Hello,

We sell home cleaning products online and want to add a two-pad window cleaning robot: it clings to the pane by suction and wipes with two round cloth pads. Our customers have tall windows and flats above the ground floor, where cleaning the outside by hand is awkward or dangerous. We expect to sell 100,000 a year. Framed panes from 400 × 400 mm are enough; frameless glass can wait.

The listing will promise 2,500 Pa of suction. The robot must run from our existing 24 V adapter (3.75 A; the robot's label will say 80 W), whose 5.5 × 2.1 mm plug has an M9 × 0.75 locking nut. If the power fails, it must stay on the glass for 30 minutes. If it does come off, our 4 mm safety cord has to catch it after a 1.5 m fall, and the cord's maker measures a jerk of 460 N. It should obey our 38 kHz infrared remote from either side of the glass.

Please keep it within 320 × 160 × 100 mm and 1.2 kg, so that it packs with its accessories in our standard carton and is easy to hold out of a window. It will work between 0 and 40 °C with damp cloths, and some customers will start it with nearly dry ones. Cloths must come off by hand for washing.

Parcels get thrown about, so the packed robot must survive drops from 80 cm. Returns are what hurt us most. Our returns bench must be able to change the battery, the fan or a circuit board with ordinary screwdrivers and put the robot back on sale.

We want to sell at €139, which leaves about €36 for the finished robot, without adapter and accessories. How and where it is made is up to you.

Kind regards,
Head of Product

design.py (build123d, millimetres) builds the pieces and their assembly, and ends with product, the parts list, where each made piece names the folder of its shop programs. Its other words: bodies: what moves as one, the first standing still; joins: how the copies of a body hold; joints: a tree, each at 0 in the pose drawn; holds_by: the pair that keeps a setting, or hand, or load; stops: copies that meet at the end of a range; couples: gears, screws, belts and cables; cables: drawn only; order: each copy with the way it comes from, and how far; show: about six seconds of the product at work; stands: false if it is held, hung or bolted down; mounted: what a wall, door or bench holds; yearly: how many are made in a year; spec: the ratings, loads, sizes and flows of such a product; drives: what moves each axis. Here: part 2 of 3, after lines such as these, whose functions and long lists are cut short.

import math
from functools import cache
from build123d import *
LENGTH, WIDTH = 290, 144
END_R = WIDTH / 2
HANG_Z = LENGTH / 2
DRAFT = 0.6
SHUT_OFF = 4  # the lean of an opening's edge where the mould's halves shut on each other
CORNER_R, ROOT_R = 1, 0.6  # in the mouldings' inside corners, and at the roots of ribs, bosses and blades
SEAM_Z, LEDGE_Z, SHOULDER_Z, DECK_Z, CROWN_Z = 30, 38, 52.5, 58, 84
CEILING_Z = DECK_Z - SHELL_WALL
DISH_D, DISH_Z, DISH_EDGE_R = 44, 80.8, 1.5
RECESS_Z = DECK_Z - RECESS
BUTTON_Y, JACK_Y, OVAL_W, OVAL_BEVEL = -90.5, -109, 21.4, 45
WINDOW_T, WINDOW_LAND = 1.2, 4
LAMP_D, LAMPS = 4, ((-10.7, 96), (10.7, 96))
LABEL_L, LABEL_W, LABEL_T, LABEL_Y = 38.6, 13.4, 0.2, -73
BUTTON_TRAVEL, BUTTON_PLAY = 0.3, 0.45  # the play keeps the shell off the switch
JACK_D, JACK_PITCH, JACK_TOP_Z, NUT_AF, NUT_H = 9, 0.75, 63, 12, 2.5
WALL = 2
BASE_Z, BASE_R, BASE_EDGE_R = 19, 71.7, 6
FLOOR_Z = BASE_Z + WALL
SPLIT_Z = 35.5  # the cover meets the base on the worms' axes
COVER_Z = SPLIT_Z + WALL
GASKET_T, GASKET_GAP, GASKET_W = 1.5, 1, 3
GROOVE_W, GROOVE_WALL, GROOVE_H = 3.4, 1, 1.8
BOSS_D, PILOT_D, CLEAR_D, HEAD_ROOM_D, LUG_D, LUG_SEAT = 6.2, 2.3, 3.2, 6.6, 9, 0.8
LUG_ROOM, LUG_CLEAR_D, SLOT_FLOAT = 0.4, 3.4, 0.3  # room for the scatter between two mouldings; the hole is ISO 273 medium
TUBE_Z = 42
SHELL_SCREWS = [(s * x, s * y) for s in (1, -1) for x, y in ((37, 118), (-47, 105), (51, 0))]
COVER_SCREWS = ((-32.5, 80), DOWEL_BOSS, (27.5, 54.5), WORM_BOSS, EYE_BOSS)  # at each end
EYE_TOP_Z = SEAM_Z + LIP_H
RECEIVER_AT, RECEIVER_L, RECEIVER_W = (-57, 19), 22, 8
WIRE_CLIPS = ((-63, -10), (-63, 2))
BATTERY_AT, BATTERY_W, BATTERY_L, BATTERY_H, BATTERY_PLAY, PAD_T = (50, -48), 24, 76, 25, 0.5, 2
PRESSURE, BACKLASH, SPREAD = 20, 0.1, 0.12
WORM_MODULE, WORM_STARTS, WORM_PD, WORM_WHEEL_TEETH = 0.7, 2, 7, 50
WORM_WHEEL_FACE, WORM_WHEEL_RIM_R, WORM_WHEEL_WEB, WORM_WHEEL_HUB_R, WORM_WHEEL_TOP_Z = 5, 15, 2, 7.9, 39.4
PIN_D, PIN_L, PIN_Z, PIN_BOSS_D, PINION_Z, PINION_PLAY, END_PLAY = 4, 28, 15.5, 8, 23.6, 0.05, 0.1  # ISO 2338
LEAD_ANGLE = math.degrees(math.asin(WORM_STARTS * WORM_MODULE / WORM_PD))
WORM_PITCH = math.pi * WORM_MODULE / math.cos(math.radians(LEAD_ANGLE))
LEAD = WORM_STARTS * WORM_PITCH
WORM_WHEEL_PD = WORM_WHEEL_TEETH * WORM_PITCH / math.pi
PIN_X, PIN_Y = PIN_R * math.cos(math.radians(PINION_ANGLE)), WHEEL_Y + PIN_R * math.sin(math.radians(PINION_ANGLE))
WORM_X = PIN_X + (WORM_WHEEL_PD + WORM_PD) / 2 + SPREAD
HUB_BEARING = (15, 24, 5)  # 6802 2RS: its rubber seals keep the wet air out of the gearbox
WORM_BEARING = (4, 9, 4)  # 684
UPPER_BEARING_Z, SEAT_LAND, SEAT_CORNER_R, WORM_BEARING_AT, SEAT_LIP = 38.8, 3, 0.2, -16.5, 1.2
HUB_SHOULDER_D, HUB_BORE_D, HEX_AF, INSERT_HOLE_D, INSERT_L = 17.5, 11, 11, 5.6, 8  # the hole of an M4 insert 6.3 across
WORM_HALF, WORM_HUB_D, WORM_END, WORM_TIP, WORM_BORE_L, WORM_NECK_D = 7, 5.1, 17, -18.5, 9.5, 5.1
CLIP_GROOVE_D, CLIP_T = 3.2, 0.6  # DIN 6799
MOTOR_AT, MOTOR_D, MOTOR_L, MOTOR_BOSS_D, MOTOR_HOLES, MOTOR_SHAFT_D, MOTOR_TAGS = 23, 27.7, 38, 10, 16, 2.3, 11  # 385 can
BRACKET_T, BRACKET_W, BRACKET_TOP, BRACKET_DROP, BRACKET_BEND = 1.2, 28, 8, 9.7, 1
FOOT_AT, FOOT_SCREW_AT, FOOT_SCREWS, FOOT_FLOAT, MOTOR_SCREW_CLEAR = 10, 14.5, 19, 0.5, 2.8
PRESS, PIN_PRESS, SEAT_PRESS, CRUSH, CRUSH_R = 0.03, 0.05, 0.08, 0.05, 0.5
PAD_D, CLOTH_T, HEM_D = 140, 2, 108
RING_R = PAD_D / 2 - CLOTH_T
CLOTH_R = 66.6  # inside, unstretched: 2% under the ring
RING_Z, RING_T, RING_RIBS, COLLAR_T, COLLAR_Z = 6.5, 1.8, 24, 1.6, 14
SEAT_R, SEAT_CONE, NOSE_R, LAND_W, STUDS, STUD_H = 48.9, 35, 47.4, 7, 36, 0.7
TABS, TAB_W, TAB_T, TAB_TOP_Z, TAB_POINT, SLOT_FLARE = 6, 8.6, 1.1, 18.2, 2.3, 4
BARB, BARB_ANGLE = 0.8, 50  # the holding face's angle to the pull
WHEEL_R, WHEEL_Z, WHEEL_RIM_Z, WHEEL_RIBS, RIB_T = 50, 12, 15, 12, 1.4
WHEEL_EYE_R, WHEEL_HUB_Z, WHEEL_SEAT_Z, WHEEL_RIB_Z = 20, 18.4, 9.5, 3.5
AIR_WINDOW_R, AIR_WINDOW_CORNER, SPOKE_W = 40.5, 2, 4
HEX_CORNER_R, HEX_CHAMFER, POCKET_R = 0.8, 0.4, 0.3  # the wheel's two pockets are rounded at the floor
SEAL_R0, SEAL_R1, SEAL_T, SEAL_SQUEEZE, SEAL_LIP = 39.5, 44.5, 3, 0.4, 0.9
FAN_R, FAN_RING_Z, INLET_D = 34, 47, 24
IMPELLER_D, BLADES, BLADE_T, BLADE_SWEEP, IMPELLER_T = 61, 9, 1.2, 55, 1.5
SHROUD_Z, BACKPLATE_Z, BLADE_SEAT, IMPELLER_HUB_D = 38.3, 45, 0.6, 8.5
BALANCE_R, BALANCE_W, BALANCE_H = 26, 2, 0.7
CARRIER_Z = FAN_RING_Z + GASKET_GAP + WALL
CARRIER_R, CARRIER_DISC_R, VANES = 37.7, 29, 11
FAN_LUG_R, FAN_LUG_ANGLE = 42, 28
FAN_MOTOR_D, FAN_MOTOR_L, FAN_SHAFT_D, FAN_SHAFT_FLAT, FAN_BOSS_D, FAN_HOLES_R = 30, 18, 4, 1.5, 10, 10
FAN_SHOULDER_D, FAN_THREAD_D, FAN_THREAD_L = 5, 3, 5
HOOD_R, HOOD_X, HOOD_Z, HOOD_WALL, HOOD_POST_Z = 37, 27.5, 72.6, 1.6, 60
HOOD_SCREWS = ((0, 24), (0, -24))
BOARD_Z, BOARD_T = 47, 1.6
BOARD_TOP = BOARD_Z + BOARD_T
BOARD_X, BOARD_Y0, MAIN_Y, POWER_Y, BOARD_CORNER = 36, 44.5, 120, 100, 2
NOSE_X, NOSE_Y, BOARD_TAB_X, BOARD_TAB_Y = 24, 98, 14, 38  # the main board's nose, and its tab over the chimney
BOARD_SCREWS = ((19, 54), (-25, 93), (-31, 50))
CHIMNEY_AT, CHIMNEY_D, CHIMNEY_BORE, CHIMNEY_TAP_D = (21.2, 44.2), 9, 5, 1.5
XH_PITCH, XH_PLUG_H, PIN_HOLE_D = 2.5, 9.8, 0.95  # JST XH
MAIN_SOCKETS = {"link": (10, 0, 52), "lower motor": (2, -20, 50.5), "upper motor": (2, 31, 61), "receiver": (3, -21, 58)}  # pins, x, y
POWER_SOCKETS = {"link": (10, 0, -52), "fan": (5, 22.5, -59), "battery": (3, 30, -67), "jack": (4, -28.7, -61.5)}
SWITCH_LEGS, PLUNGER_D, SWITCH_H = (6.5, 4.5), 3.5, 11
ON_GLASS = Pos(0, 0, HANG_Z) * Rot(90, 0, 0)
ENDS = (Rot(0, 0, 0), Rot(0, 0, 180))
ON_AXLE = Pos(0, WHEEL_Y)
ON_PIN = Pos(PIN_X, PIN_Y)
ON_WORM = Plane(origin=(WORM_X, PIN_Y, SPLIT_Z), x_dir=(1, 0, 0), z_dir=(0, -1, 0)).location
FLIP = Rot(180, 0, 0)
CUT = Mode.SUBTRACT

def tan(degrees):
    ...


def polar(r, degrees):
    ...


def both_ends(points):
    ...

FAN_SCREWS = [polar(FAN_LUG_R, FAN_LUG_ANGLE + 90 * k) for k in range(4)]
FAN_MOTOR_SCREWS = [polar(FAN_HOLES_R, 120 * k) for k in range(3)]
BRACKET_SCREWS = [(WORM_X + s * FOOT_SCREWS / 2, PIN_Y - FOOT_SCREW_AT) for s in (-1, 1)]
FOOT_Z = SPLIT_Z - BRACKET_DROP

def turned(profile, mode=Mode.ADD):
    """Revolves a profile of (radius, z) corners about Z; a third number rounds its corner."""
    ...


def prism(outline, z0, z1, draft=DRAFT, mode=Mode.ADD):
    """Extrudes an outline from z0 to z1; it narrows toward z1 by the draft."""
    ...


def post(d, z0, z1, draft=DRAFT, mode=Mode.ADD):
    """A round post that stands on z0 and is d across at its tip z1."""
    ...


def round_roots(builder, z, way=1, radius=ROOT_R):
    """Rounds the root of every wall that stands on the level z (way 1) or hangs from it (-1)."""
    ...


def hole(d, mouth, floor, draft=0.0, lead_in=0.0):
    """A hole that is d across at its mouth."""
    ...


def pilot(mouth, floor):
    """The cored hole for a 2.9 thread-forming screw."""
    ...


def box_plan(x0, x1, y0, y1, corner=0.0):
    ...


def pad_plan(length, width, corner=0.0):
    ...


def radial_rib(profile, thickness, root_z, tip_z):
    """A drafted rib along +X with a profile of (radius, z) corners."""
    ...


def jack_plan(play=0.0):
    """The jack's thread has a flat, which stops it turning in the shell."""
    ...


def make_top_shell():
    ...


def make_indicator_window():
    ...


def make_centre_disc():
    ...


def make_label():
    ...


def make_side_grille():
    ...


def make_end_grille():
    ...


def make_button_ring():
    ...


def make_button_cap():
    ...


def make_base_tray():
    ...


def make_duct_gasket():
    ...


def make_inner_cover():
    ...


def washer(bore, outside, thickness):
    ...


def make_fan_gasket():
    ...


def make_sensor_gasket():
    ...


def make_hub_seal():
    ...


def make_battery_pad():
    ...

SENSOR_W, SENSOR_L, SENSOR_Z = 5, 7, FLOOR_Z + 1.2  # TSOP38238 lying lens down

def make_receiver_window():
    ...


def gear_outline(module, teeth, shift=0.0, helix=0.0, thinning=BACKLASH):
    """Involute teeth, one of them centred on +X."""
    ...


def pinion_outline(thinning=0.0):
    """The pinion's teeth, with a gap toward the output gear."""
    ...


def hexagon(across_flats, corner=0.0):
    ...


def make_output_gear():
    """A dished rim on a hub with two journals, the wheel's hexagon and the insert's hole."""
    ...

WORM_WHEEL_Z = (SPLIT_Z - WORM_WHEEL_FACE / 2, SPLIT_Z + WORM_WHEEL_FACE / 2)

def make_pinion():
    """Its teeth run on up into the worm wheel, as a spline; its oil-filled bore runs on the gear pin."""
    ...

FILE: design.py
def worm_wheel(rim):
    """Dishes a rim to its web, and gives it the hub, which is pressed on the pinion as far as its floor."""
    low, high = WORM_WHEEL_Z
    with BuildPart() as wheel:
        add(rim)
        for s in (-1, 1):
            hole(2 * WORM_WHEEL_RIM_R, SPLIT_Z + s * WORM_WHEEL_FACE / 2, SPLIT_Z + s * WORM_WHEEL_WEB / 2, 3)
        turned([(0, low), (WORM_WHEEL_HUB_R, low), (WORM_WHEEL_HUB_R + 0.05, SPLIT_Z), (WORM_WHEEL_HUB_R, WORM_WHEEL_TOP_Z), (0, WORM_WHEEL_TOP_Z)])
        prism(pinion_outline(SEAT_PRESS), low, high, 0, CUT)
        hole(2 * WORM_WHEEL_HUB_R - 2.4, low, low + 0.5, 45)
        hole(PIN_D + 0.4, high, WORM_WHEEL_TOP_Z)
    return wheel.part


def make_worm_wheel():
    twist = math.degrees(WORM_WHEEL_FACE * tan(LEAD_ANGLE) / WORM_WHEEL_PD)  # right-hand helix, as the worm
    outline = gear_outline(WORM_MODULE, WORM_WHEEL_TEETH, helix=LEAD_ANGLE)
    with BuildPart() as teeth:
        loft([outline.moved(Pos(0, 0, z) * Rot(0, 0, s * twist)) for s, z in zip((-1, 1), WORM_WHEEL_Z)], ruled=True)
    return worm_wheel(teeth.part)


WORM_TIP_R, WORM_ROOT_R = WORM_PD / 2 + WORM_MODULE, WORM_PD / 2 - 1.25 * WORM_MODULE
WORM_PITCHES = math.ceil(WORM_HALF / WORM_PITCH)
WORM_GROOVE_FLOOR = WORM_PITCH / 2 - 2.5 * WORM_MODULE * tan(PRESSURE)
WORM_JOURNAL_D = WORM_BEARING[0] + 0.006  # fit m5
CLIP_AT = WORM_BEARING_AT - CLIP_T


def worm_profile():
    """(radius, z) from the journal's tip to the hub's face, without the clip's groove."""
    journal, neck, hub, shoulder = WORM_JOURNAL_D / 2, WORM_NECK_D / 2, WORM_HUB_D / 2, WORM_BEARING_AT + WORM_BEARING[2]
    return [(journal - 0.3, WORM_TIP), (journal, WORM_TIP + 0.3), (journal, shoulder), (neck, shoulder), (neck, -WORM_HALF), (WORM_TIP_R, 1 - WORM_HALF),
            (WORM_TIP_R, WORM_HALF - 1), (hub, WORM_HALF), (hub, WORM_END - 0.3), (hub - 0.3, WORM_END)]


@cache
def make_worm():
    out = WORM_TIP_R + 0.2
    mouth = WORM_GROOVE_FLOOR / 2 + (out - WORM_ROOT_R) * tan(PRESSURE)
    with BuildPart() as groove:
        with BuildLine():
            Helix(LEAD, LEAD, WORM_PD / 2)
        with BuildSketch(Plane.XZ):
            Polygon((WORM_ROOT_R, -WORM_GROOVE_FLOOR / 2), (out, -mouth), (out, mouth), (WORM_ROOT_R, WORM_GROOVE_FLOOR / 2), align=None)
        sweep(is_frenet=True)
    with BuildPart() as worm:
        turned([(0, WORM_TIP), *worm_profile(), (0, WORM_END)])
        for k in range(-WORM_PITCHES - 1, WORM_PITCHES):
            with Locations((0, 0, k * WORM_PITCH)):
                add(groove.part, mode=CUT)
        turned([(CLIP_GROOVE_D / 2, CLIP_AT - 0.05), (3, CLIP_AT - 0.05), (3, WORM_BEARING_AT), (CLIP_GROOVE_D / 2, WORM_BEARING_AT)], CUT)
        hole(MOTOR_SHAFT_D - PRESS, WORM_END, WORM_END - WORM_BORE_L, lead_in=0.3)  # the shaft is pressed in until it meets the flat floor
    return worm.part


FOOT_L, FOOT_SLOT_Z = MOTOR_AT - BRACKET_T - FOOT_AT, FOOT_SCREW_AT + BRACKET_T - MOTOR_AT


def make_motor_bracket():
    """An angle that alone carries the motor. Its foot is slotted: the worm's bearing sets its place, and then it is screwed down."""
    t, low = BRACKET_T, -BRACKET_DROP
    with BuildPart() as bracket:
        with BuildSketch(Plane.YZ) as section:
            Polygon((BRACKET_TOP, 0), (BRACKET_TOP, t), (low, t), (low, -FOOT_L), (low + t, -FOOT_L), (low + t, 0), align=None)
            for corner, radius in (((low, t), BRACKET_BEND + t), ((low + t, 0), BRACKET_BEND)):
                fillet([v for v in section.vertices() if math.dist((v.X, v.Y), corner) < 0.01], radius)
        extrude(amount=BRACKET_W / 2, both=True)
        hole(MOTOR_BOSS_D + 0.1, t, 0)
        with GridLocations(MOTOR_HOLES, 0, 2, 1):
            hole(MOTOR_SCREW_CLEAR, t, 0)
        with BuildSketch(Plane.XZ.offset(-low)):
            with Locations(*((s * FOOT_SCREWS / 2, FOOT_SLOT_Z) for s in (-1, 1))):
                SlotCenterToCenter(2 * FOOT_FLOAT, CLEAR_D, rotation=90)
        extrude(amount=-t, mode=CUT)
    return bracket.part


# ---------------------------------------------------------------- wheel, cleaning ring and cloth
def on_cone(r):
    """A corner on the cone that leads the ring onto the wheel and seals it there."""
    return r, RING_Z + (r - SEAT_R) / tan(SEAT_CONE)


def curved_key(section, face, mode=Mode.ADD):
    """A (radius, z) section round the axle, cut to a (width, z) outline that faces +X."""
    with BuildPart() as key:
        with BuildSketch(Plane.YZ):
            Polygon(*[(w / 2, z) for w, z in face], *[(-w / 2, z) for w, z in face[::-1]], align=None)
        extrude(amount=END_R)
        with Locations(Rot(0, 0, 180)):
            turned(section, Mode.INTERSECT)
    add(key.part, mode=mode)


def tab_width(z):
    """The ring's tabs taper from the root."""
    return TAB_W - 2 * (z - RING_Z + RING_T) * tan(SHUT_OFF)


def air_windows_plan():
    """The windows in the wheel's disc. The spokes between them lie over the ribs and carry the torque."""
    with BuildSketch() as plan:
        with Locations(Rot(0, 0, 180 / WHEEL_RIBS)):
            Circle(AIR_WINDOW_R)
            Circle(WHEEL_EYE_R, mode=CUT)
        with PolarLocations(WHEEL_R / 2, WHEEL_RIBS, 180 / WHEEL_RIBS):
            Rectangle(WHEEL_R, SPOKE_W, mode=CUT)
        fillet(plan.vertices(), AIR_WINDOW_CORNER)
    return plan.sketch


@cache
def make_wheel():
    seal_r, seal_z, rim, nose_z = (SEAL_R0 + SEAL_R1) / 2, BASE_Z - SEAL_T + SEAL_SQUEEZE, NOSE_R - 1, on_cone(NOSE_R)[1]
    with BuildPart() as hub:  # the hexagon's socket, braced to the eye by a gusset at each corner
        prism(hexagon(HEX_AF + 2 * WALL + 0.6), WHEEL_Z, WHEEL_HUB_Z)
        with PolarLocations(0, 6):
            add(radial_rib([(7, WHEEL_Z), (WHEEL_EYE_R - 1, WHEEL_Z), (WHEEL_EYE_R - 1, WHEEL_Z + 1), (7, WHEEL_HUB_Z - 0.5)], RIB_T, WHEEL_Z, BASE_Z))
        fillet([e for e in hub.edges(Select.NEW) if abs(e.tangent_at().Z) > 0.9], ROOT_R)
        post(2 * WHEEL_EYE_R - 0.4, WHEEL_Z, WHEEL_Z - WALL / 2, 0)
        round_roots(hub, WHEEL_Z)
    with BuildPart() as wheel:
        # Disc with its conical rim and its sealing collar; the air passes between collar and eye
        turned([(0, WHEEL_Z - WALL), (rim, WHEEL_Z - WALL), (rim + 0.1, nose_z), on_cone(NOSE_R), on_cone(WHEEL_R - 0.05), (WHEEL_R, WHEEL_Z), (WHEEL_R - 0.05, WHEEL_RIM_Z),
                (WHEEL_R - 2.3, WHEEL_RIM_Z), (WHEEL_R - 2.4, WHEEL_Z, ROOT_R), (seal_r + 1.1, WHEEL_Z, ROOT_R), (seal_r + SEAL_LIP / 2, seal_z), (seal_r - SEAL_LIP / 2, seal_z), (seal_r - 1.1, WHEEL_Z), (0, WHEEL_Z)])
        with Locations(Rot(0, 0, 180 / WHEEL_RIBS)):
            post(14, WHEEL_Z, WHEEL_RIB_Z)
        with PolarLocations(0, WHEEL_RIBS, 180 / WHEEL_RIBS):
            add(radial_rib([(6, WHEEL_Z), (6, WHEEL_RIB_Z), (WHEEL_R - 11, WHEEL_RIB_Z), (rim + 0.6, nose_z + 0.5), (rim + 0.6, WHEEL_Z)], RIB_T + 0.2, WHEEL_Z, 0))
        extrude(air_windows_plan().moved(Pos(0, 0, WHEEL_Z)), amount=-WALL, mode=CUT)
        round_roots(wheel, WHEEL_Z - WALL, -1)
        add(hub.part)
        with BuildPart(mode=CUT) as socket:
            prism(hexagon(HEX_AF + 0.15, HEX_CORNER_R), WHEEL_HUB_Z, WHEEL_Z)
            fillet(socket.faces().sort_by(Axis.Z)[0].edges(), POCKET_R)
        chamfer(wheel.faces().sort_by(Axis.Z)[-1].inner_wires()[0].edges(), 0.4)
        hole(10, WHEEL_RIB_Z, WHEEL_SEAT_Z, DRAFT)
        round_roots(wheel, WHEEL_SEAT_Z, -1, POCKET_R)
        hole(4.4, WHEEL_SEAT_Z, WHEEL_Z)
        # Six slots in the rim, flared toward the glass, in which the ring's tabs run and catch
        low, high, wide = RING_Z - 1, WHEEL_RIM_Z + 1, tab_width(WHEEL_Z) + 0.3
        with PolarLocations(0, TABS):
            curved_key([(SEAT_R - 0.04, low), (SEAT_R + 0.03, WHEEL_Z), (SEAT_R - 0.01, high), (WHEEL_R + 1, high), (WHEEL_R + 1, low)],
                       [(wide + 2 * SLOT_FLARE + 2, low), (wide, WHEEL_Z), (wide + 0.1, high)], CUT)
    return wheel.part


BARB_Z = WHEEL_RIM_Z + BARB / tan(BARB_ANGLE)
TAB_R, LAND_R = SEAT_R + 0.05, RING_R - LAND_W


def barb_window(z1):
    """The gap in the ring's seat under one barb."""
    prism(box_plan(TAB_R - 4, TAB_R + TAB_T, -TAB_W / 2, TAB_W / 2), RING_Z - RING_T, z1, SHUT_OFF)


@cache
def make_cleaning_ring():
    """The vacuum presses the wheel's cone into the seat and the land on the cloth, which the studs drive."""
    bore, under, rib_z, seat = WHEEL_R + 0.15, RING_Z - RING_T, CLOTH_T + 0.6, on_cone(SEAT_R - 0.9)
    with BuildPart() as window:
        barb_window(RING_Z)
    with BuildPart() as tab:  # a pointed spring tab whose barb has a ramp each way; the ring peels off from its rim, two tabs at a time
        root, tip, point_z = TAB_R + 0.12, SEAT_R - BARB, TAB_TOP_Z - TAB_POINT
        curved_key([(root, under), (bore + 1, under), (bore + 1, RING_Z), (root + TAB_T + 0.3, RING_Z), (root + TAB_T, RING_Z + 0.4), (TAB_R + TAB_T, TAB_TOP_Z), (TAB_R + TAB_T / 2, TAB_TOP_Z),
                    (tip, BARB_Z + 0.2), (tip, BARB_Z), (TAB_R, WHEEL_RIM_Z - (TAB_R - SEAT_R) / tan(BARB_ANGLE))],
                   [(TAB_W, under), (tab_width(point_z), point_z), (tab_width(point_z) - 2 * TAB_POINT, TAB_TOP_Z)])
        add(radial_rib([(root + 0.2, RING_Z - 1), (root + 0.3, rib_z), (LAND_R + 1, rib_z), (LAND_R + 1, RING_Z - 1)], RIB_T, RING_Z, 0))
    with BuildPart() as ring:
        turned([(seat[0], under), (LAND_R, under, CORNER_R), (LAND_R + 0.2, CLOTH_T), (RING_R - 0.5, CLOTH_T), (RING_R - 0.05, CLOTH_T + 0.5), (RING_R, RING_Z), (bore + COLLAR_T + 0.1, RING_Z, CORNER_R),
                (bore + COLLAR_T, COLLAR_Z), (bore + 0.9, COLLAR_Z), (bore + 0.1, COLLAR_Z - 1.2), (bore, RING_Z, ROOT_R), on_cone(SEAT_R), seat])
        turned([(LAND_R + RING_T, RING_Z), (LAND_R + RING_T + 0.1, CLOTH_T + RING_T, CORNER_R), (RING_R - RING_T - 0.1, CLOTH_T + RING_T, CORNER_R), (RING_R - RING_T, RING_Z)], CUT)
        with PolarLocations(RING_R - LAND_W / 2, STUDS):
            post(0.7, CLOTH_T, CLOTH_T - STUD_H, 30)
        with PolarLocations(0, TABS):
            add(window.part, mode=CUT)
            prism(box_plan(WHEEL_R - 3, END_R, -TAB_W / 2 - 1.2, TAB_W / 2 + 1.2), COLLAR_Z, RING_Z, 1, CUT)
            add(tab.part)
        with PolarLocations(0, RING_RIBS, 180 / RING_RIBS):
            add(radial_rib([(SEAT_R + 0.1, RING_Z), (SEAT_R + 0.1, under), (WHEEL_R + 1, rib_z), (LAND_R + 1, rib_z), (LAND_R + 1, RING_Z)], RIB_T, RING_Z, 0))
    return ring.part


def make_cloth():
    with BuildPart() as cloth:
        post(2 * (CLOTH_R + CLOTH_T), 0, RING_Z, 0)
        fillet(cloth.edges().sort_by(Axis.Z)[0], CLOTH_T + 0.5)
        with BuildPart(mode=CUT) as room:
            post(2 * CLOTH_R, CLOTH_T, RING_Z, 0)
            fillet(room.edges().sort_by(Axis.Z)[0], 0.5)
    return cloth.part


CLOTH_HEM = (HEM_D, 2 * (CLOTH_R + CLOTH_T), CLOTH_T)


def make_cloth_hem():
    return washer(*CLOTH_HEM)


# ---------------------------------------------------------------- fan
def blade_plan(thickness):
    """One backward-curved blade."""
    r0, r1 = INLET_D / 2 + 2, IMPELLER_D / 2 - 1.4
    with BuildSketch() as plan:
        with BuildLine(mode=Mode.PRIVATE) as line:
            ThreePointArc(polar(r0, 0), polar((r0 + r1) / 2, -0.6 * BLADE_SWEEP), polar(r1, -BLADE_SWEEP))
        SlotArc(line.edge(), thickness)
    return plan.sketch


def fan_shaft_plan(grow=0.0):
    with BuildSketch() as plan:
        Circle(FAN_SHAFT_D / 2 + grow)
        add(box_plan(FAN_SHAFT_FLAT + grow, FAN_SHAFT_D, -FAN_SHAFT_D, FAN_SHAFT_D), mode=CUT)
    return plan.sketch


IMPELLER_HUB_Z = (BACKPLATE_Z - 4.5, BACKPLATE_Z + IMPELLER_T + 2)


def make_impeller():
    """With its shroud welded on, it is balanced on the motor to 0.1 g mm by trimming the land on its back."""
    back_z, land = BACKPLATE_Z + IMPELLER_T, BALANCE_W / 2
    with BuildPart() as impeller:
        post(IMPELLER_D, BACKPLATE_Z, back_z, 0)
        turned([(BALANCE_R - land - 0.4, back_z), (BALANCE_R + land + 0.4, back_z), (BALANCE_R + land, back_z + BALANCE_H), (BALANCE_R - land, back_z + BALANCE_H)])
        for z in IMPELLER_HUB_Z:
            post(IMPELLER_HUB_D - 0.5, BACKPLATE_Z, z, 4)
        with PolarLocations(0, BLADES):
            prism(blade_plan(BLADE_T + 0.12), BACKPLATE_Z, SHROUD_Z + IMPELLER_T - BLADE_SEAT)
        round_roots(impeller, BACKPLATE_Z, -1)
        round_roots(impeller, back_z)
        prism(fan_shaft_plan(0.01), *IMPELLER_HUB_Z, 0, CUT)
        chamfer(impeller.faces().sort_by(Axis.Z)[-1].inner_wires()[0].edges(), 0.2)
    return impeller.part


def make_impeller_shroud():
    r, top = INLET_D / 2, SHROUD_Z + IMPELLER_T
    with BuildPart() as shroud:
        turned([(r, SPLIT_Z + 0.5), (r + 1.2, SPLIT_Z + 0.5), (r + 1.25, SHROUD_Z), (IMPELLER_D / 2, SHROUD_Z), (IMPELLER_D / 2, top), (r + 0.8, top), (r + 0.05, top - 0.8)])
        with PolarLocations(0, BLADES):  # the blades' tips shear into these grooves, which centres the shroud; drawn as welded
            prism(blade_plan(BLADE_T + 0.02), top, top - BLADE_SEAT, 0, CUT)
    return shroud.part


def make_fan_carrier():
    low, high = CARRIER_Z - WALL, CARRIER_Z + WALL
    with BuildPart() as carrier:
        with BuildSketch(Plane.XY.offset(low)):
            Circle(CARRIER_R)
            with PolarLocations(FAN_LUG_R - 2.5, 4, FAN_LUG_ANGLE):
                SlotCenterToCenter(5, LUG_D)
            Circle(FAN_R, mode=CUT)
        extrude(amount=WALL)
        skirt_r = FAN_R + (WALL + GROOVE_W) / 2  # locates the gasket, which is stuck inside it
        turned([(skirt_r, low), (skirt_r + 0.05, low - GROOVE_H), (CARRIER_R - 0.05, low - GROOVE_H), (CARRIER_R, low)])
        post(2 * CARRIER_DISC_R, CARRIER_Z, high, 0)
        # Guide vanes carry the motor's disc and take the swirl out of the air
        with BuildSketch(Plane.XY.offset(low)):
            with PolarLocations((CARRIER_DISC_R + FAN_R) / 2, VANES):
                Rectangle(12, 1.8, rotation=40)
            Circle(HOOD_R - HOOD_WALL - 0.2, mode=Mode.INTERSECT)
        extrude(amount=2 * WALL)
        with Locations(*FAN_SCREWS):
            post(LUG_D - 1.4, CARRIER_Z, CARRIER_Z + LUG_SEAT, 0)
            hole(BOSS_D + LUG_ROOM, low, low + LUG_SEAT, lead_in=0.3)
            hole(LUG_CLEAR_D, low, high)
        with Locations(*HOOD_SCREWS):
            post(BOSS_D, high, HOOD_POST_Z)
            pilot(HOOD_POST_Z, CARRIER_Z + 1.2)
        hole(FAN_BOSS_D + 0.15, high, CARRIER_Z, lead_in=0.3)
        with Locations(*FAN_MOTOR_SCREWS):
            hole(MOTOR_SCREW_CLEAR, CARRIER_Z, high)
    return carrier.part


def hood_form(inset):
    """A drum with both sides cut open, and a well for each screw."""
    with BuildPart() as form:
        post(2 * (HOOD_R - inset - (HOOD_Z - inset - CARRIER_Z) * tan(2)), CARRIER_Z, HOOD_Z - inset, 2)
        fillet(form.edges().sort_by(Axis.Z)[-1], 4 - inset)
        prism(pad_plan(2 * HOOD_X, WIDTH), CARRIER_Z, HOOD_Z, SHUT_OFF, Mode.INTERSECT)
        with Locations(*HOOD_SCREWS):
            hole(HEAD_ROOM_D + 0.4 + 2 * inset, HOOD_Z, HOOD_POST_Z + HOOD_WALL - inset, 1)
    return form.part


def make_exhaust_hood():
    with BuildPart() as hood:
        add(hood_form(0))
        add(hood_form(HOOD_WALL), mode=CUT)
        with GridLocations(2 * HOOD_X - 8, 0, 2, 1):  # a pillar in each mouth
            prism(pad_plan(4, 1.6), HOOD_Z - HOOD_WALL, CARRIER_Z + WALL)
        with Locations(*HOOD_SCREWS):
            hole(CLEAR_D, HOOD_POST_Z, HOOD_POST_Z + HOOD_WALL)
    return hood.part


# ---------------------------------------------------------------- boards
def board_plan(corners):
    with BuildSketch() as plan:
        Polygon(*corners, align=None)
        fillet(plan.vertices(), BOARD_CORNER)
    return plan.sketch


def socket_pins(pins, x=0, y=0):
    return [(x + (k - (pins - 1) / 2) * XH_PITCH, y) for k in range(pins)]


LAMP_PINS = [(x + s * 1.27, y) for x, y in LAMPS for s in (-1, 1)]
SWITCH_PINS = [(sx * SWITCH_LEGS[0] / 2, sy * SWITCH_LEGS[1] / 2) for sx in (-1, 1) for sy in (-1, 1)]
MAIN_OUTLINE = [(-BOARD_X, BOARD_Y0), (BOARD_TAB_X, BOARD_Y0), (BOARD_TAB_X, BOARD_TAB_Y), (BOARD_X, BOARD_TAB_Y), (BOARD_X, NOSE_Y), (NOSE_X, MAIN_Y), (-NOSE_X, MAIN_Y), (-BOARD_X, NOSE_Y)]
POWER_OUTLINE = [(BOARD_X, -BOARD_Y0), (-BOARD_X, -BOARD_Y0), (-BOARD_X, -POWER_Y), (BOARD_X, -POWER_Y)]
POWER_SCREWS = [(-x, -y) for x, y in BOARD_SCREWS]


def bare_board(corners, screws, sockets, pins):
    with BuildPart() as board:
        with BuildSketch():
            add(board_plan(corners))
            with Locations(*screws):
                Circle(CLEAR_D / 2, mode=CUT)
            with Locations(*pins, *(p for socket in sockets.values() for p in socket_pins(*socket))):
                Circle(PIN_HOLE_D / 2, mode=CUT)
        extrude(amount=BOARD_T)
    return board.part


def make_main_board():
    return bare_board(MAIN_OUTLINE, BOARD_SCREWS, MAIN_SOCKETS, LAMP_PINS)


def make_power_board():
    return bare_board(POWER_OUTLINE, POWER_SCREWS, POWER_SOCKETS, [(x, y + BUTTON_Y) for x, y in SWITCH_PINS])


# ---------------------------------------------------------------- bought parts
def pan_screw(d, length, head_d, head_h, tip_d, tip_l):
    with BuildPart() as screw:
        turned([(0, -length), (tip_d / 2, -length), (d / 2, tip_l - length), (d / 2, 0), (head_d / 2, 0), (head_d / 2, 0.52 * head_h), (0.31 * head_d, head_h), (0, head_h)])
        with PolarLocations(0, 2, 0, 180):
            prism(pad_plan(0.5 * head_d, 0.13 * head_d), head_h, 0.45 * head_h, 0, CUT)
    return screw.part


def make_tapping_screw():
    return pan_screw(2.9, 9.5, 5.5, 2.4, 0.6, 2.3)


def make_bracket_screw():
    return pan_screw(2.9, 6.5, 5.5, 2.4, 0.6, 2.3)


def make_motor_screw():
    return pan_screw(2.5, 4, 5, 2.1, 1.9, 0.3)


def make_fan_motor_screw():
    return pan_screw(2.5, 5, 5, 2.1, 1.9, 0.3)


def make_wheel_screw():
    return pan_screw(4, 10, 8, 3.1, 3.1, 0.5)


def make_wheel_washer():
    return washer(4.3, 9, 0.8)


def make_insert():
    """Tapered heat-set insert. Its knurls, 6.3 across, melt 0.35 into the wall; it is drawn at the size of its hole"""
    with BuildPart() as insert:
        post(INSERT_HOLE_D + SEAT_PRESS - 2 * INSERT_L * tan(0.55), 0, -INSERT_L, 0.55)
        hole(4, 0, -INSERT_L)
    return insert.part


def make_gear_pin():
    r = PIN_D / 2
    with BuildPart() as pin:
        turned([(0, 0), (r - 0.4, 0), (r, 0.4), (r, PIN_L - 0.4), (r - 0.4, PIN_L), (0, PIN_L)])
    return pin.part


def make_inner_ring(bore, outside, width):
    return washer(bore, bore + 0.325 * (outside - bore), width)


def make_outer_ring(bore, outside, width):
    inside, land, r = (bore + 0.325 * (outside - bore)) / 2 + 0.05, outside / 2 - 0.17 * (outside - bore), outside / 2
    with BuildPart() as ring:
        turned([(inside, 0.2), (land, 0.2), (land, 0), (r - 0.2, 0), (r, 0.2), (r, width - 0.2), (r - 0.2, width), (land, width), (land, width - 0.2), (inside, width - 0.2)])
    return ring.part


def make_worm_clip():
    with BuildPart() as clip:
        with BuildSketch():
            Circle(3.2)
            Circle(CLIP_GROOVE_D / 2, mode=CUT)
            add(box_plan(0, 4, -1.35, 1.35), mode=CUT)
        extrude(amount=CLIP_T)
    return clip.part

def make_wheel_motor():
    """385 can: front face on z = 0, shaft toward -z."""
    r, boss, bore = MOTOR_D / 2, MOTOR_BOSS_D / 2, MOTOR_SHAFT_D / 2 + 0.03
    with BuildPart() as motor:
        turned([(bore, -2.6), (boss - 0.4, -2.6), (boss, -2.2), (boss, 0), (r - 0.8, 0), (r, 0.8), (r, MOTOR_L - 0.4), (r - 0.4, MOTOR_L), (boss, MOTOR_L), (boss - 0.4, MOTOR_L + 2.5), (bore, MOTOR_L + 2.5)])
        with GridLocations(MOTOR_HOLES, 0, 2, 1):
            hole(2.5, 0, 4)
        with GridLocations(0, 2 * MOTOR_TAGS, 1, 2):
            prism(pad_plan(2.8, 0.5), MOTOR_L, MOTOR_L + 4, 0)
    return motor.part


def make_wheel_motor_shaft():
    r, tip = MOTOR_SHAFT_D / 2, WORM_END - WORM_BORE_L - MOTOR_AT
    with BuildPart() as shaft:
        turned([(0, tip), (r - 0.3, tip), (r, tip + 0.7), (r, MOTOR_L + 2.5), (0, MOTOR_L + 2.5)])
    return shaft.part


def make_fan_motor():
    """Front face on z = 0, shaft toward -z."""
    r, boss, bore = FAN_MOTOR_D / 2, FAN_BOSS_D / 2, FAN_SHOULDER_D / 2 + 0.03
    with BuildPart() as motor:
        turned([(bore, -1.8), (boss - 0.3, -1.8), (boss, -1.5), (boss, 0), (r, 0), (r, FAN_MOTOR_L - 1), (r - 1, FAN_MOTOR_L), (0, FAN_MOTOR_L), (0, FAN_MOTOR_L - 1), (bore, FAN_MOTOR_L - 1)])
        with Locations(*FAN_MOTOR_SCREWS):
            hole(2.5, 0, 4.5)
    return motor.part


def make_fan_motor_shaft():
    shoulder, tip = (z - CARRIER_Z - WALL for z in IMPELLER_HUB_Z[::-1])
    with BuildPart() as shaft:
        post(FAN_SHOULDER_D, shoulder, FAN_MOTOR_L - 1.1, 0)
        prism(fan_shaft_plan(), shoulder, tip + 0.6, 0)
        post(FAN_THREAD_D, tip + 0.6, tip - FAN_THREAD_L, 0)
    return shaft.part


def make_impeller_nut():
    with BuildPart() as nut:
        prism(hexagon(5.5), 0, 2.4, 0)
        turned([(0, 0), (2.75, 0), (3.2, 0.35), (3.2, 2.05), (2.75, 2.4), (0, 2.4)], Mode.INTERSECT)
        turned([(0, 2.4), (2.6, 2.4), (2.6, 3.6), (2.2, 4), (0, 4)])
        hole(FAN_THREAD_D, 0, 4)
    return nut.part


def make_battery():
    with BuildPart() as pack:
        prism(pad_plan(BATTERY_W, BATTERY_L), 0, BATTERY_H, 0)
        fillet(pack.edges(), 1.5)
    return pack.part


JACK_TAG_Z, JACK_TAGS = 41.5, 3


def make_jack():
    """Barrel socket 5.5 x 2.1 with an M9 x 0.75 thread for the panel nut and the plug's locking nut."""
    with BuildPart() as jack:
        prism(jack_plan(), CEILING_Z, JACK_TOP_Z, 0)
        post(12, CEILING_Z, CEILING_Z - 1.5, 0)
        post(10, CEILING_Z, JACK_TAG_Z + 4.5, 0)
        with GridLocations(0, 2 * JACK_TAGS, 1, 2):
            prism(pad_plan(2.8, 0.5), JACK_TAG_Z + 4.5, JACK_TAG_Z, 0)
        hole(5.7, JACK_TOP_Z, JACK_TOP_Z - 10, lead_in=0.5)
        turned([(0, JACK_TOP_Z - 10), (1, JACK_TOP_Z - 10), (1, JACK_TOP_Z - 1.6), (0.5, JACK_TOP_Z - 1), (0, JACK_TOP_Z - 1)])
    return jack.part


def make_jack_nut():
    with BuildPart() as nut:
        with BuildSketch():
            RegularPolygon(NUT_AF / 2, 6, major_radius=False, rotation=30)
        extrude(amount=NUT_H)
        turned([(JACK_D / 2, 0), (NUT_AF / 2 + 1.2, 0), (NUT_AF / 2 + 1.2, NUT_H - 0.8), (NUT_AF / 2 - 0.2, NUT_H), (JACK_D / 2, NUT_H)], Mode.INTERSECT)
    return nut.part


def make_switch():
    with BuildPart() as switch:
        prism(pad_plan(6, 6), 0, 3.5, 0)
        with Locations(*SWITCH_PINS):
            prism(pad_plan(0.6, 0.6), 1.5, -3.4, 0)
        hole(PLUNGER_D + 0.1, 3.5, 1.5 - BUTTON_TRAVEL)
    return switch.part


def make_switch_plunger():
    with BuildPart() as plunger:
        post(PLUNGER_D, 1.5, SWITCH_H, 0)
    return plunger.part


def make_lamp():
    """A 4 mm lamp on its spacer, standing on the board."""
    top = RECESS_Z + WINDOW_T + 0.2 - BOARD_TOP
    with BuildPart() as lamp:
        post(LAMP_D, 0, top, 0)
        fillet(lamp.edges().sort_by(Axis.Z)[-1], 0.6)
        post(LAMP_D + 0.8, 0, top - 4.5, 0)
        with GridLocations(2.54, 0, 2, 1):
            prism(pad_plan(0.5, 0.5), 0, -3.2, 0)
    return lamp.part


def make_receiver():
    with BuildPart() as receiver:
        prism(pad_plan(SENSOR_W, SENSOR_L), 0, 2.8, 0)
        turned([(0, -1.8), (1, -1.6), (1.8, -0.8), (2, 0), (0, 0)])
        with GridLocations(1.9, 0, 3, 1):
            prism(box_plan(-0.25, 0.25, 0, SENSOR_L / 2 + 4), 1.2, 1.6, 0)
    return receiver.part


def xh_plug_plan(pins, grow=0.0):
    """The plug's body and its two keys."""
    half = (pins - 1) * XH_PITCH / 2
    with BuildSketch() as plan:
        add(box_plan(-half - 1.6 - grow, half + 1.6 + grow, -2.55 - grow, 1.55 + grow))
        with GridLocations(2 * half, 0, 2, 1):
            add(box_plan(-0.5 - grow, 0.5 + grow, 0, 2.35))
    return plan.sketch


def make_socket(pins):
    half = (pins - 1) * XH_PITCH / 2
    with BuildPart() as socket:
        prism(box_plan(-half - 2.45, half + 2.45, -3.4, 2.35), 0, 7, 0)
        prism(xh_plug_plan(pins, -PRESS / 2), 7, 2, 0, CUT)
        with Locations(*socket_pins(pins)):
            prism(pad_plan(0.64, 0.64), -3.4, 6, 0)
    return socket.part


def make_plug(pins):
    half = (pins - 1) * XH_PITCH / 2
    with BuildPart() as plug:
        prism(xh_plug_plan(pins), 2, XH_PLUG_H, 0)
        prism(box_plan(-half - 2.4, half + 2.4, -2.55, 1.55), XH_PLUG_H - 1, XH_PLUG_H, 0)
        with Locations(*socket_pins(pins)):
            prism(pad_plan(0.64, 0.64), 2, 6.5, 0, CUT)
    return plug.part


def at(x=0.0, y=0.0, z=0.0):
    return ON_GLASS * Pos(x, y, z)


if __name__ == "__main__":
    ends = [ON_GLASS * end for end in ENDS]
    axles = [end * ON_AXLE for end in ends]
    pins = [end * ON_PIN for end in ends]
    worms = [end * ON_WORM for end in ends]
    hub_bearings = [axle * Pos(0, 0, z) for z in (FLOOR_Z, UPPER_BEARING_Z) for axle in axles]
    sockets = [*MAIN_SOCKETS.values(), *POWER_SOCKETS.values()]
    screw, lamp, pad = make_tapping_screw(), make_lamp(), make_battery_pad()

    def copies(piece, places):
        return [place * piece for place in places]

    def on_boards(make, count):
        return copies(make(count), [at(x, y, BOARD_TOP) for ways, x, y in sockets if ways == count])

    assembly = Compound(children=[
        at() * make_top_shell(),  # Top shell-1
        at() * make_indicator_window(),  # Indicator window-1
        at(z=DISH_Z) * make_centre_disc(),  # Centre disc-1
        at(0, LABEL_Y, DECK_Z) * make_label(),  # Label-1
        *copies(make_side_grille(), ends),  # Side grille
        *copies(make_end_grille(), ends),  # End grille
        at(0, BUTTON_Y) * make_button_ring(),  # Button ring-1
        at(0, BUTTON_Y) * make_button_cap(),  # Button cap-1
        at(0, JACK_Y) * make_jack(),  # Jack-1
        at(0, JACK_Y, RECESS_Z) * make_jack_nut(),  # Jack nut-1
        at() * make_base_tray(),  # Base tray-1
        at(z=SPLIT_Z - GASKET_T) * make_duct_gasket(),  # Duct gasket-1
        at() * make_inner_cover(),  # Inner cover-1
        at(*RECEIVER_AT) * make_receiver_window(),  # Receiver window-1
        at(*RECEIVER_AT, SENSOR_Z) * make_receiver(),  # Underside receiver-1
        *copies(make_hub_seal(), [axle * Pos(0, 0, BASE_Z - SEAL_T) for axle in axles]),  # Hub seal
        *copies(make_outer_ring(*HUB_BEARING), hub_bearings),  # Hub bearing outer ring
        *copies(make_inner_ring(*HUB_BEARING), hub_bearings),  # Hub bearing inner ring
        *copies(make_output_gear(), axles),  # Output gear
        *copies(make_insert(), [axle * Pos(0, 0, WHEEL_Z) * FLIP for axle in axles]),  # Hub insert
        *copies(make_wheel(), axles),  # Wheel
        *copies(make_wheel_washer(), [axle * Pos(0, 0, WHEEL_SEAT_Z) * FLIP for axle in axles]),  # Wheel washer
        *copies(make_wheel_screw(), [axle * Pos(0, 0, WHEEL_SEAT_Z - 0.8) * FLIP for axle in axles]),  # Wheel screw
        *copies(make_cleaning_ring(), axles),  # Cleaning ring
        *copies(make_cloth(), axles),  # Cloth
        *copies(make_cloth_hem(), [axle * Pos(0, 0, RING_Z) for axle in axles]),  # Cloth hem
        *copies(make_gear_pin(), [pin * Pos(0, 0, PIN_Z) for pin in pins]),  # Gear pin
        *copies(make_pinion(), pins),  # Pinion
        *copies(make_worm_wheel(), pins),  # Worm wheel
        *copies(make_worm(), worms),  # Worm
        *copies(make_outer_ring(*WORM_BEARING), [worm * Pos(0, 0, WORM_BEARING_AT) for worm in worms]),  # Worm bearing outer ring
        *copies(make_inner_ring(*WORM_BEARING), [worm * Pos(0, 0, WORM_BEARING_AT) for worm in worms]),  # Worm bearing inner ring
        *copies(make_worm_clip(), [worm * Pos(0, 0, CLIP_AT) for worm in worms]),  # Worm clip
        *copies(make_wheel_motor(), [worm * Pos(0, 0, MOTOR_AT) for worm in worms]),  # Wheel motor
        *copies(make_wheel_motor_shaft(), [worm * Pos(0, 0, MOTOR_AT) for worm in worms]),  # Wheel motor shaft
        *copies(make_motor_bracket(), [worm * Pos(0, 0, MOTOR_AT - BRACKET_T) for worm in worms]),  # Motor bracket
        *copies(make_motor_screw(), [worm * Pos(s * MOTOR_HOLES / 2, 0, MOTOR_AT - BRACKET_T) * FLIP for worm in worms for s in (-1, 1)]),  # Motor screw
        *copies(make_bracket_screw(), [at(x, y, FOOT_Z + BRACKET_T) for x, y in both_ends(BRACKET_SCREWS)]),  # Bracket screw
        at(z=CARRIER_Z - WALL - GASKET_T) * make_fan_gasket(),  # Fan gasket-1
        at() * make_fan_carrier(),  # Fan carrier-1
        at(z=CARRIER_Z + WALL) * make_fan_motor(),  # Fan motor-1
        at(z=CARRIER_Z + WALL) * make_fan_motor_shaft(),  # Fan motor shaft-1
        *copies(make_fan_motor_screw(), [at(x, y, CARRIER_Z) * FLIP for x, y in FAN_MOTOR_SCREWS]),  # Fan motor screw
        at() * make_impeller(),  # Impeller-1
        at() * make_impeller_shroud(),  # Impeller shroud-1
        at(z=IMPELLER_HUB_Z[0]) * FLIP * make_impeller_nut(),  # Impeller nut-1
        at() * make_exhaust_hood(),  # Exhaust hood-1
        at(z=BOARD_Z) * make_main_board(),  # Main board-1
        at(z=BOARD_Z) * make_power_board(),  # Power board-1
        at(*CHIMNEY_AT, BOARD_Z - GASKET_GAP) * make_sensor_gasket(),  # Sensor gasket-1
        at(*LAMPS[0], BOARD_TOP) * lamp,  # Run lamp-1
        at(*LAMPS[1], BOARD_TOP) * lamp,  # Charge lamp-1
        at(0, BUTTON_Y, BOARD_TOP) * make_switch(),  # Switch-1
        at(0, BUTTON_Y, BOARD_TOP) * make_switch_plunger(),  # Switch plunger-1
        *on_boards(make_socket, 2),  # Motor socket
        *on_boards(make_plug, 2),  # Motor plug
        *on_boards(make_socket, 3),  # Three-way socket
        *on_boards(make_plug, 3),  # Three-way plug
        *on_boards(make_socket, 4),  # Supply socket
        *on_boards(make_plug, 4),  # Supply plug
        *on_boards(make_socket, 5),  # Fan socket
        *on_boards(make_plug, 5),  # Fan plug
        *on_boards(make_socket, 10),  # Link socket
        *on_boards(make_plug, 10),  # Link plug
        at(*BATTERY_AT, FLOOR_Z + PAD_T) * make_battery(),  # Battery-1
        *copies(pad, [at(*BATTERY_AT, z) for z in (FLOOR_Z, FLOOR_Z + PAD_T + BATTERY_H)]),  # Battery pad
        *copies(screw, [at(x, y, COVER_Z + LUG_SEAT) for x, y in both_ends(COVER_SCREWS)]),  # Cover screw
        *copies(screw, [at(x, y, CARRIER_Z + LUG_SEAT) for x, y in FAN_SCREWS]),  # Carrier screw
        *copies(screw, [at(x, y, HOOD_POST_Z + HOOD_WALL) for x, y in HOOD_SCREWS]),  # Hood screw
        *copies(screw, [at(x, y, BOARD_TOP) for x, y in both_ends(BOARD_SCREWS)]),  # Board screw
        *copies(screw, [at(x, y, TUBE_Z - WALL) * FLIP for x, y in SHELL_SCREWS]),  # Shell screw
    ])


# ---------------------------------------------------------------- the product
FRONT, BACK = [0, -1, 0], [0, 1, 0]  # the robot's +Z and -Z


def point(x, y, z):
    return [round(x, 2), round(-z, 2), round(y + HANG_Z, 2)]


def names(piece, *numbers):
    return [f"{piece}-{n}" for n in numbers or (1,)]


def several(piece, count):
    return names(piece, *range(1, count + 1))


def wire(d, colour, *corners):
    """A lead through the body's corners, each rounded to a good three diameters."""
    path = [Vector(*c) for c in corners]
    ways = [(b - a).normalized() for a, b in zip(path, path[1:])]
    spots = [(path[0], ways[0])]
    for corner, before, after in zip(path[1:], ways, ways[1:]):
        back = 3.2 * d * tan(before.get_angle(after) / 2)
        spots += [(corner - before * back, before), (corner + after * back, after)]
    spots.append((path[-1], ways[-1]))
    return {"d": d, "finish": f"{colour} plastic", "through": [["body", point(*p), [round(w.X, 3), round(-w.Z, 3), round(w.Y, 3)]] for p, w in spots]}


def entries(socket):
    """Where the wires enter a plug."""
    return [(x, y - 0.5) for x, y in socket_pins(*socket)]


def leads():
    plug_z, loop_z, low_z, tag_y = BOARD_TOP + XH_PLUG_H, BOARD_TOP + 15, CEILING_Z - 3.3, PIN_Y - MOTOR_AT - MOTOR_L - 2.7
    out = []
    for (x, y0), (_, y1) in zip(entries(MAIN_SOCKETS["link"]), entries(POWER_SOCKETS["link"])):
        out.append(wire(1.3, "grey", (x, y0, plug_z), (x, y0, HOOD_Z + 1.2), (x, y1, HOOD_Z + 1.2), (x, y1, plug_z)))
    for k, ((x, y), colour) in enumerate(zip(entries(MAIN_SOCKETS["upper motor"]), ("black", "red"))):
        tag_z, run_x, turn_y = SPLIT_Z + (2 * k - 1) * MOTOR_TAGS, WORM_X + 8 * (1 - k), y + 11 - 1.8 * k
        aside = [] if k else [(run_x, tag_y, tag_z)]
        out.append(wire(1.3, colour, (WORM_X, tag_y, tag_z), *aside, (run_x, tag_y, low_z), (run_x, turn_y, low_z), (x, turn_y, low_z), (x, turn_y, loop_z), (x, y, loop_z), (x, y, plug_z)))
    for k, ((x, y), colour) in enumerate(zip(entries(MAIN_SOCKETS["lower motor"]), ("black", "red"))):
        tag_z, z, run_x, turn_y = SPLIT_Z + (2 * k - 1) * MOTOR_TAGS, FLOOR_Z + 4, WIRE_CLIPS[0][0] + 0.7 - 1.4 * k, 41.4 - 1.6 * k
        drop = [(run_x, -tag_y, tag_z), (run_x, -tag_y, z)] if k else [(run_x, -tag_y, z)]
        out.append(wire(1.3, colour, (-WORM_X, -tag_y, tag_z), *drop, (run_x, turn_y - 6, z), (-47, turn_y, 50), (x - 9, turn_y, 53), (x, turn_y, loop_z + 1), (x, y, loop_z + 1), (x, y, plug_z)))
    for k, ((x, y), colour) in enumerate(zip(entries(POWER_SOCKETS["battery"])[::-1], ("black", "yellow", "red"))):
        pack = (BATTERY_AT[0] - 6 + 1.6 * k, BATTERY_AT[1] - BATTERY_L / 2 + 9 - 1.6 * k)
        out.append(wire(1.3, colour, (*pack, FLOOR_Z + PAD_T + BATTERY_H), (*pack, low_z), (x + 2.5, pack[1], low_z), (x + 2.5, pack[1], loop_z), (x, y, loop_z), (x, y, plug_z)))
    for k, (x, y) in enumerate(entries(POWER_SOCKETS["jack"])):  # about 180 long, so that the shell can lie beside the tray; the slack lies in a loop over the rope eye's stays
        tag_y, z, loop_x, loop_y = JACK_Y + (JACK_TAGS if k > 1 else -JACK_TAGS), JACK_TAG_Z + 3.1 - 2.1 * (k % 2), 27 - 1.8 * k, 1.8 * k - 131
        out.append(wire(1.4, "red" if k > 1 else "black", (0, tag_y, z), (loop_x, tag_y, z), (loop_x, loop_y, FLOOR_Z + 4), (9, loop_y, EYE_TOP_Z + 1), (x + 4, loop_y, EYE_TOP_Z + 1),
                        (x + 4, -112, low_z), (x, -100, low_z), (x - 3.5, y - 10, low_z), (x - 3.5, y - 10, loop_z), (x, y, loop_z), (x, y, plug_z)))
    x, y = entries(POWER_SOCKETS["fan"])[2]
    out.append(wire(2.6, "black", (*polar(FAN_MOTOR_D / 2, -22), 56), (31, -12.5, 56), (31, -29, 56), (x + 1, -42, 68), (x, y, 68), (x, y, plug_z)))
    x, y = entries(MAIN_SOCKETS["receiver"])[1]
    rx, ry = RECEIVER_AT
    out.append(wire(2, "grey", (rx, ry + SENSOR_L / 2 + 4, SENSOR_Z + 1.4), (rx, 40, SENSOR_Z + 1.4), (-52, y - 2, 52), (x - 13.5, y, 52), (x - 13.5, y, 66), (x, y, 66), (x, y, plug_z)))
    return out


def pad_copies(n):
    turning = ("Output gear", "Hub insert", "Wheel", "Wheel washer", "Wheel screw", "Cleaning ring", "Cloth", "Cloth hem")
    return [f"{piece}-{n}" for piece in turning] + names("Hub bearing inner ring", n, n + 2)


def worm_copies(n):
    return [f"{piece}-{n}" for piece in ("Worm", "Wheel motor shaft", "Worm bearing inner ring", "Worm clip")]


def hub_bearing(n):
    return [f"Hub bearing outer ring-{n}", f"Hub bearing inner ring-{n}"]


def put(copies, way=FRONT, travel=40, **more):
    return {"put": copies, "from": way, "travel": travel, **more}


def drive_steps(n, s):
    ahead = [0, 0, s]
    return [
        {"group": f"drive {n}", "steps": [
            {"put": [f"Wheel motor-{n}", f"Wheel motor shaft-{n}"]},
            put(names("Motor bracket", n), ahead, 25),
            put(names("Motor screw", 2 * n - 1, 2 * n), ahead, 25),
            put(names("Worm", n), ahead, 20),
            put([f"Worm bearing outer ring-{n}", f"Worm bearing inner ring-{n}"], ahead, 12),
            put(names("Worm clip", n), [-s, 0, 0], 10)]},
        put([f"@drive {n}"]), put(names("Bracket screw", 2 * n - 1, 2 * n)),
        {"group": f"gear {n}", "steps": [{"put": names("Output gear", n)}, put(names("Hub insert", n), BACK, 15)]},
        put([f"@gear {n}"]), put(names("Gear pin", n)),
        {"group": f"cluster {n}", "steps": [{"put": names("Pinion", n)}, put(names("Worm wheel", n), travel=15)]},
        {"put": [f"@cluster {n}"], "path": [[0, -4, 0], [0, -30, 0]], "lead": round(math.pi * WORM_WHEEL_PD / tan(LEAD_ANGLE)), "at": point(s * PIN_X, s * PIN_Y, 0)},
        put(hub_bearing(n + 2), travel=15),
    ]


def pad_steps(n):
    return [
        put(names("Wheel", n), BACK, 25), put(names("Wheel washer", n), BACK, 20), put(names("Wheel screw", n), BACK, 25),
        {"group": f"pad {n}", "steps": [{"put": names("Cleaning ring", n)}, put(names("Cloth", n), BACK, 15), put(names("Cloth hem", n), travel=20)]},
        put([f"@pad {n}"], BACK, 25),
    ]


def made(folder, material, finish, **more):
    return {"folder": folder, "material": material, "finish": finish, **more}


def bought(name, material, finish, grams, **more):
    return {"bought": name, "material": material, "finish": finish, "grams": grams, **more}


def tapped(places, depth):
    return [{"male": False, "d": 2.5, "pitch": 0.45, "from": [x, y, 0], "to": [x, y, depth]} for x, y in places]


BLACK = "black plastic"
WHEEL_MOTOR = "brushed DC motor 385, 24 V 15 W, 11000 rpm idle, 8600 rpm at 0.017 N m and 0.93 A, knurled shaft"
FAN_MOTOR = "brushless fan motor 12 to 24 V, 46 W at 20000 rpm, with speed-controlling driver, speed signal and two ball bearings"
SEALED_BEARING = "ball bearing 6802 2RS, 15 x 24 x 5, sealed on both faces"
FAN_NUT_Z = IMPELLER_HUB_Z[0] - CARRIER_Z - WALL
SWITCH = "tactile switch 6 x 6 x 11, 2.5 N, with its own return spring"
CONNECTORS = {"Motor": (2, 2), "Three-way": (3, 2), "Supply": (4, 1), "Fan": (5, 1), "Link": (10, 2)}  # pins, count
SOCKETS = [copy for kind, (_, count) in CONNECTORS.items() for copy in several(f"{kind} socket", count)]
MAIN_BOARD_PARTS = ["Motor socket-1", "Motor socket-2", "Three-way socket-1", "Link socket-1", "Run lamp-1", "Charge lamp-1"]
POWER_BOARD_SOCKETS = [copy for copy in SOCKETS if copy not in MAIN_BOARD_PARTS]
PLUGS = [copy.replace("socket", "plug") for copy in SOCKETS]
SCREWS = {"Cover screw": 2 * len(COVER_SCREWS), "Carrier screw": 4, "Hood screw": 2, "Board screw": 6, "Shell screw": 6}
SINGLE = ("Base tray", "Top shell", "Indicator window", "Centre disc", "Label", "Button ring", "Jack", "Jack nut", "Duct gasket", "Inner cover", "Receiver window", "Underside receiver", "Fan gasket",
          "Fan carrier", "Fan motor", "Exhaust hood", "Main board", "Power board", "Sensor gasket", "Run lamp", "Charge lamp", "Switch", "Battery")
MULTIPLE = {"Side grille": 2, "End grille": 2, "Hub seal": 2, "Hub bearing outer ring": 4, "Worm bearing outer ring": 2, "Wheel motor": 2, "Motor bracket": 2, "Motor screw": 4,
            "Bracket screw": 4, "Gear pin": 2, "Fan motor screw": 3, "Battery pad": 2, **SCREWS}
WHEELS = (("upper", 1, 1), ("lower", 2, -1))  # name, copy number, end
SWING, SPIN, WHEEL_PEAK = 30, 300, 2

product = {
    "name": "Two-pad window cleaning robot",
    "yearly": 100000,
    "pieces": {
        "Top shell": made("top_shell", "ABS", "white plastic"),
        "Indicator window": made("indicator_window", "PC", BLACK),
        "Centre disc": made("centre_disc", "ABS", BLACK),
        "Label": made("label", "PET", BLACK),
        "Side grille": made("side_grille", "ABS", BLACK),
        "End grille": made("end_grille", "ABS", BLACK),
        "Button ring": made("button_ring", "ABS", BLACK),
        "Button cap": made("button_cap", "ABS", "white plastic"),
        "Base tray": made("base_tray", "ABS", BLACK),
        "Duct gasket": made("duct_gasket", "foam", "dark grey foam"),
        "Inner cover": made("inner_cover", "ABS", BLACK),
        "Receiver window": made("receiver_window", "PC", "#3a1018 plastic"),
        "Hub seal": made("hub_seal", "felt", "dark grey felt"),
        "Output gear": made("output_gear", "acetal (POM)", "white plastic"),
        "Pinion": made("pinion", "sintered bronze", "bronze"),
        "Worm wheel": made("worm_wheel", "acetal (POM)", "white plastic"),
        "Worm": made("worm", "brass C360", "brass"),
        "Motor bracket": made("motor_bracket", "galvanised steel DX51D", "zinc steel"),
        "Wheel": made("wheel", "ABS", BLACK),
        "Cleaning ring": made("cleaning_ring", "ABS", BLACK),
        "Cloth": made("cloth", "fabric", "grey fabric"),
        "Cloth hem": made("cloth_hem", "fabric", "grey fabric"),
        "Fan gasket": made("fan_gasket", "foam", "dark grey foam"),
        "Fan carrier": made("fan_carrier", "PA6-GF30", BLACK),
        "Impeller": made("impeller", "PA6-GF30", BLACK),
        "Impeller shroud": made("impeller_shroud", "PA6-GF30", BLACK),
        "Exhaust hood": made("exhaust_hood", "ABS", BLACK),
        "Main board": made("main_board", "FR4", "black"),
        "Power board": made("power_board", "FR4", "black"),
        "Sensor gasket": made("sensor_gasket", "foam", "dark grey foam"),
        "Battery pad": made("battery_pad", "foam", "dark grey foam"),
        "Wheel motor": bought(WHEEL_MOTOR, "steel", "zinc steel", 72, threads=tapped([(s * MOTOR_HOLES / 2, 0) for s in (-1, 1)], 4)),
        "Wheel motor shaft": bought(WHEEL_MOTOR, "steel", "steel", 2),
        "Fan motor": bought(FAN_MOTOR, "steel", "blackened steel", 62, threads=tapped(FAN_MOTOR_SCREWS, 4.5)),
        "Fan motor shaft": bought(FAN_MOTOR, "steel", "steel", 4, threads=[{"male": True, "d": FAN_THREAD_D, "pitch": 0.5, "from": [0, 0, FAN_NUT_Z + 0.6], "to": [0, 0, FAN_NUT_Z - FAN_THREAD_L]}]),
        "Impeller nut": {"bought": "ISO10511 M3"},
        "Hub bearing outer ring": bought(SEALED_BEARING, "bearing steel 100Cr6", "steel", 4.6),
        "Hub bearing inner ring": bought(SEALED_BEARING, "bearing steel 100Cr6", "steel", 2.8),
        "Worm bearing outer ring": {"bought": "BEARING 684"},
        "Worm bearing inner ring": {"bought": "BEARING 684"},
        "Gear pin": {"bought": f"ISO2338 {PIN_D}x{PIN_L}"},
        "Worm clip": {"bought": "DIN6799 3.2"},
        "Hub insert": bought("knurled brass heat-set insert M4 x 8, 6.3 across", "brass", "brass", 1, threads=[{"male": False, "d": 4, "pitch": 0.7, "from": [0, 0, 0], "to": [0, 0, -INSERT_L]}]),
        "Wheel washer": {"bought": "ISO7089 M4", "material": "stainless steel 304"},
        "Wheel screw": {"bought": "ISO7045 M4x10 with locking patch", "material": "stainless steel 304"},
        "Motor screw": {"bought": "ISO7045 M2.5x4 with locking patch"},
        "Fan motor screw": {"bought": "ISO7045 M2.5x5 with locking patch"},
        "Bracket screw": {"bought": "TAPPING 2.9x6.5"},
        **{screw: {"bought": "TAPPING 2.9x9.5"} for screw in SCREWS},
        "Battery": bought("lithium polymer battery pack 14.8 V 1000 mAh with balancing protection board and 10k thermistor", "lithium cells", "#1f3f8f plastic", 90),
        "Jack": bought("threaded DC panel socket 5.5 x 2.1, 24 V 5 A", "brass", "nickel", 5, inside=BLACK,
                       threads=[{"male": True, "d": JACK_D, "pitch": JACK_PITCH, "from": [0, 0, CEILING_Z], "to": [0, 0, JACK_TOP_Z]}]),
        "Jack nut": bought("panel nut M9 x 0.75", "brass", "nickel", 1.3, threads=[{"male": False, "d": JACK_D, "pitch": JACK_PITCH, "from": [0, 0, 0], "to": [0, 0, NUT_H]}]),
        "Switch": bought(SWITCH, "PA6", BLACK, 0.3),
        "Switch plunger": bought(SWITCH, "PA6", BLACK, 0.1),
        "Run lamp": bought("white LED lamp 4 mm on spacer, 3 V 20 mA", "epoxy", "white plastic", 0.3),
        "Charge lamp": bought("yellow LED lamp 4 mm on spacer, 2 V 20 mA", "epoxy", "#f0dc78 plastic", 0.3),
        "Underside receiver": bought("infrared receiver TSOP38238, 3.3 V", "epoxy", BLACK, 0.4),
        **{f"{kind} socket": bought(f"JST XH header B{pins}B-XH-A, 3 A a pin", "PA6", "white plastic", round(0.12 * pins, 1)) for kind, (pins, _) in CONNECTORS.items()},
        **{f"{kind} plug": bought(f"JST XH keyed plug XHP-{pins}", "PA6", "white plastic", round(0.12 * pins, 1)) for kind, (pins, _) in CONNECTORS.items()},
    },
    # Both pads always carry the same vacuum, and both motors run at every step. One pad spins: it slips, and its reaction swings the body the other way.
    # The other pad's motor turns just as fast as the body swings, so that this pad stands on the glass as the pivot. Then they swap.
    "bodies": {
        "lower pad": pad_copies(2),
        "body": [f"{piece}-1" for piece in SINGLE] + [copy for piece, count in MULTIPLE.items() for copy in several(piece, count)] + SOCKETS + PLUGS,
        "upper pad": pad_copies(1),
        "upper cluster": ["Pinion-1", "Worm wheel-1"],
        "lower cluster": ["Pinion-2", "Worm wheel-2"],
        "upper worm": worm_copies(1),
        "lower worm": worm_copies(2),
        "impeller": ["Impeller-1", "Impeller shroud-1", "Impeller nut-1", "Fan motor shaft-1"],
        "button": ["Button cap-1", "Switch plunger-1"],
    },
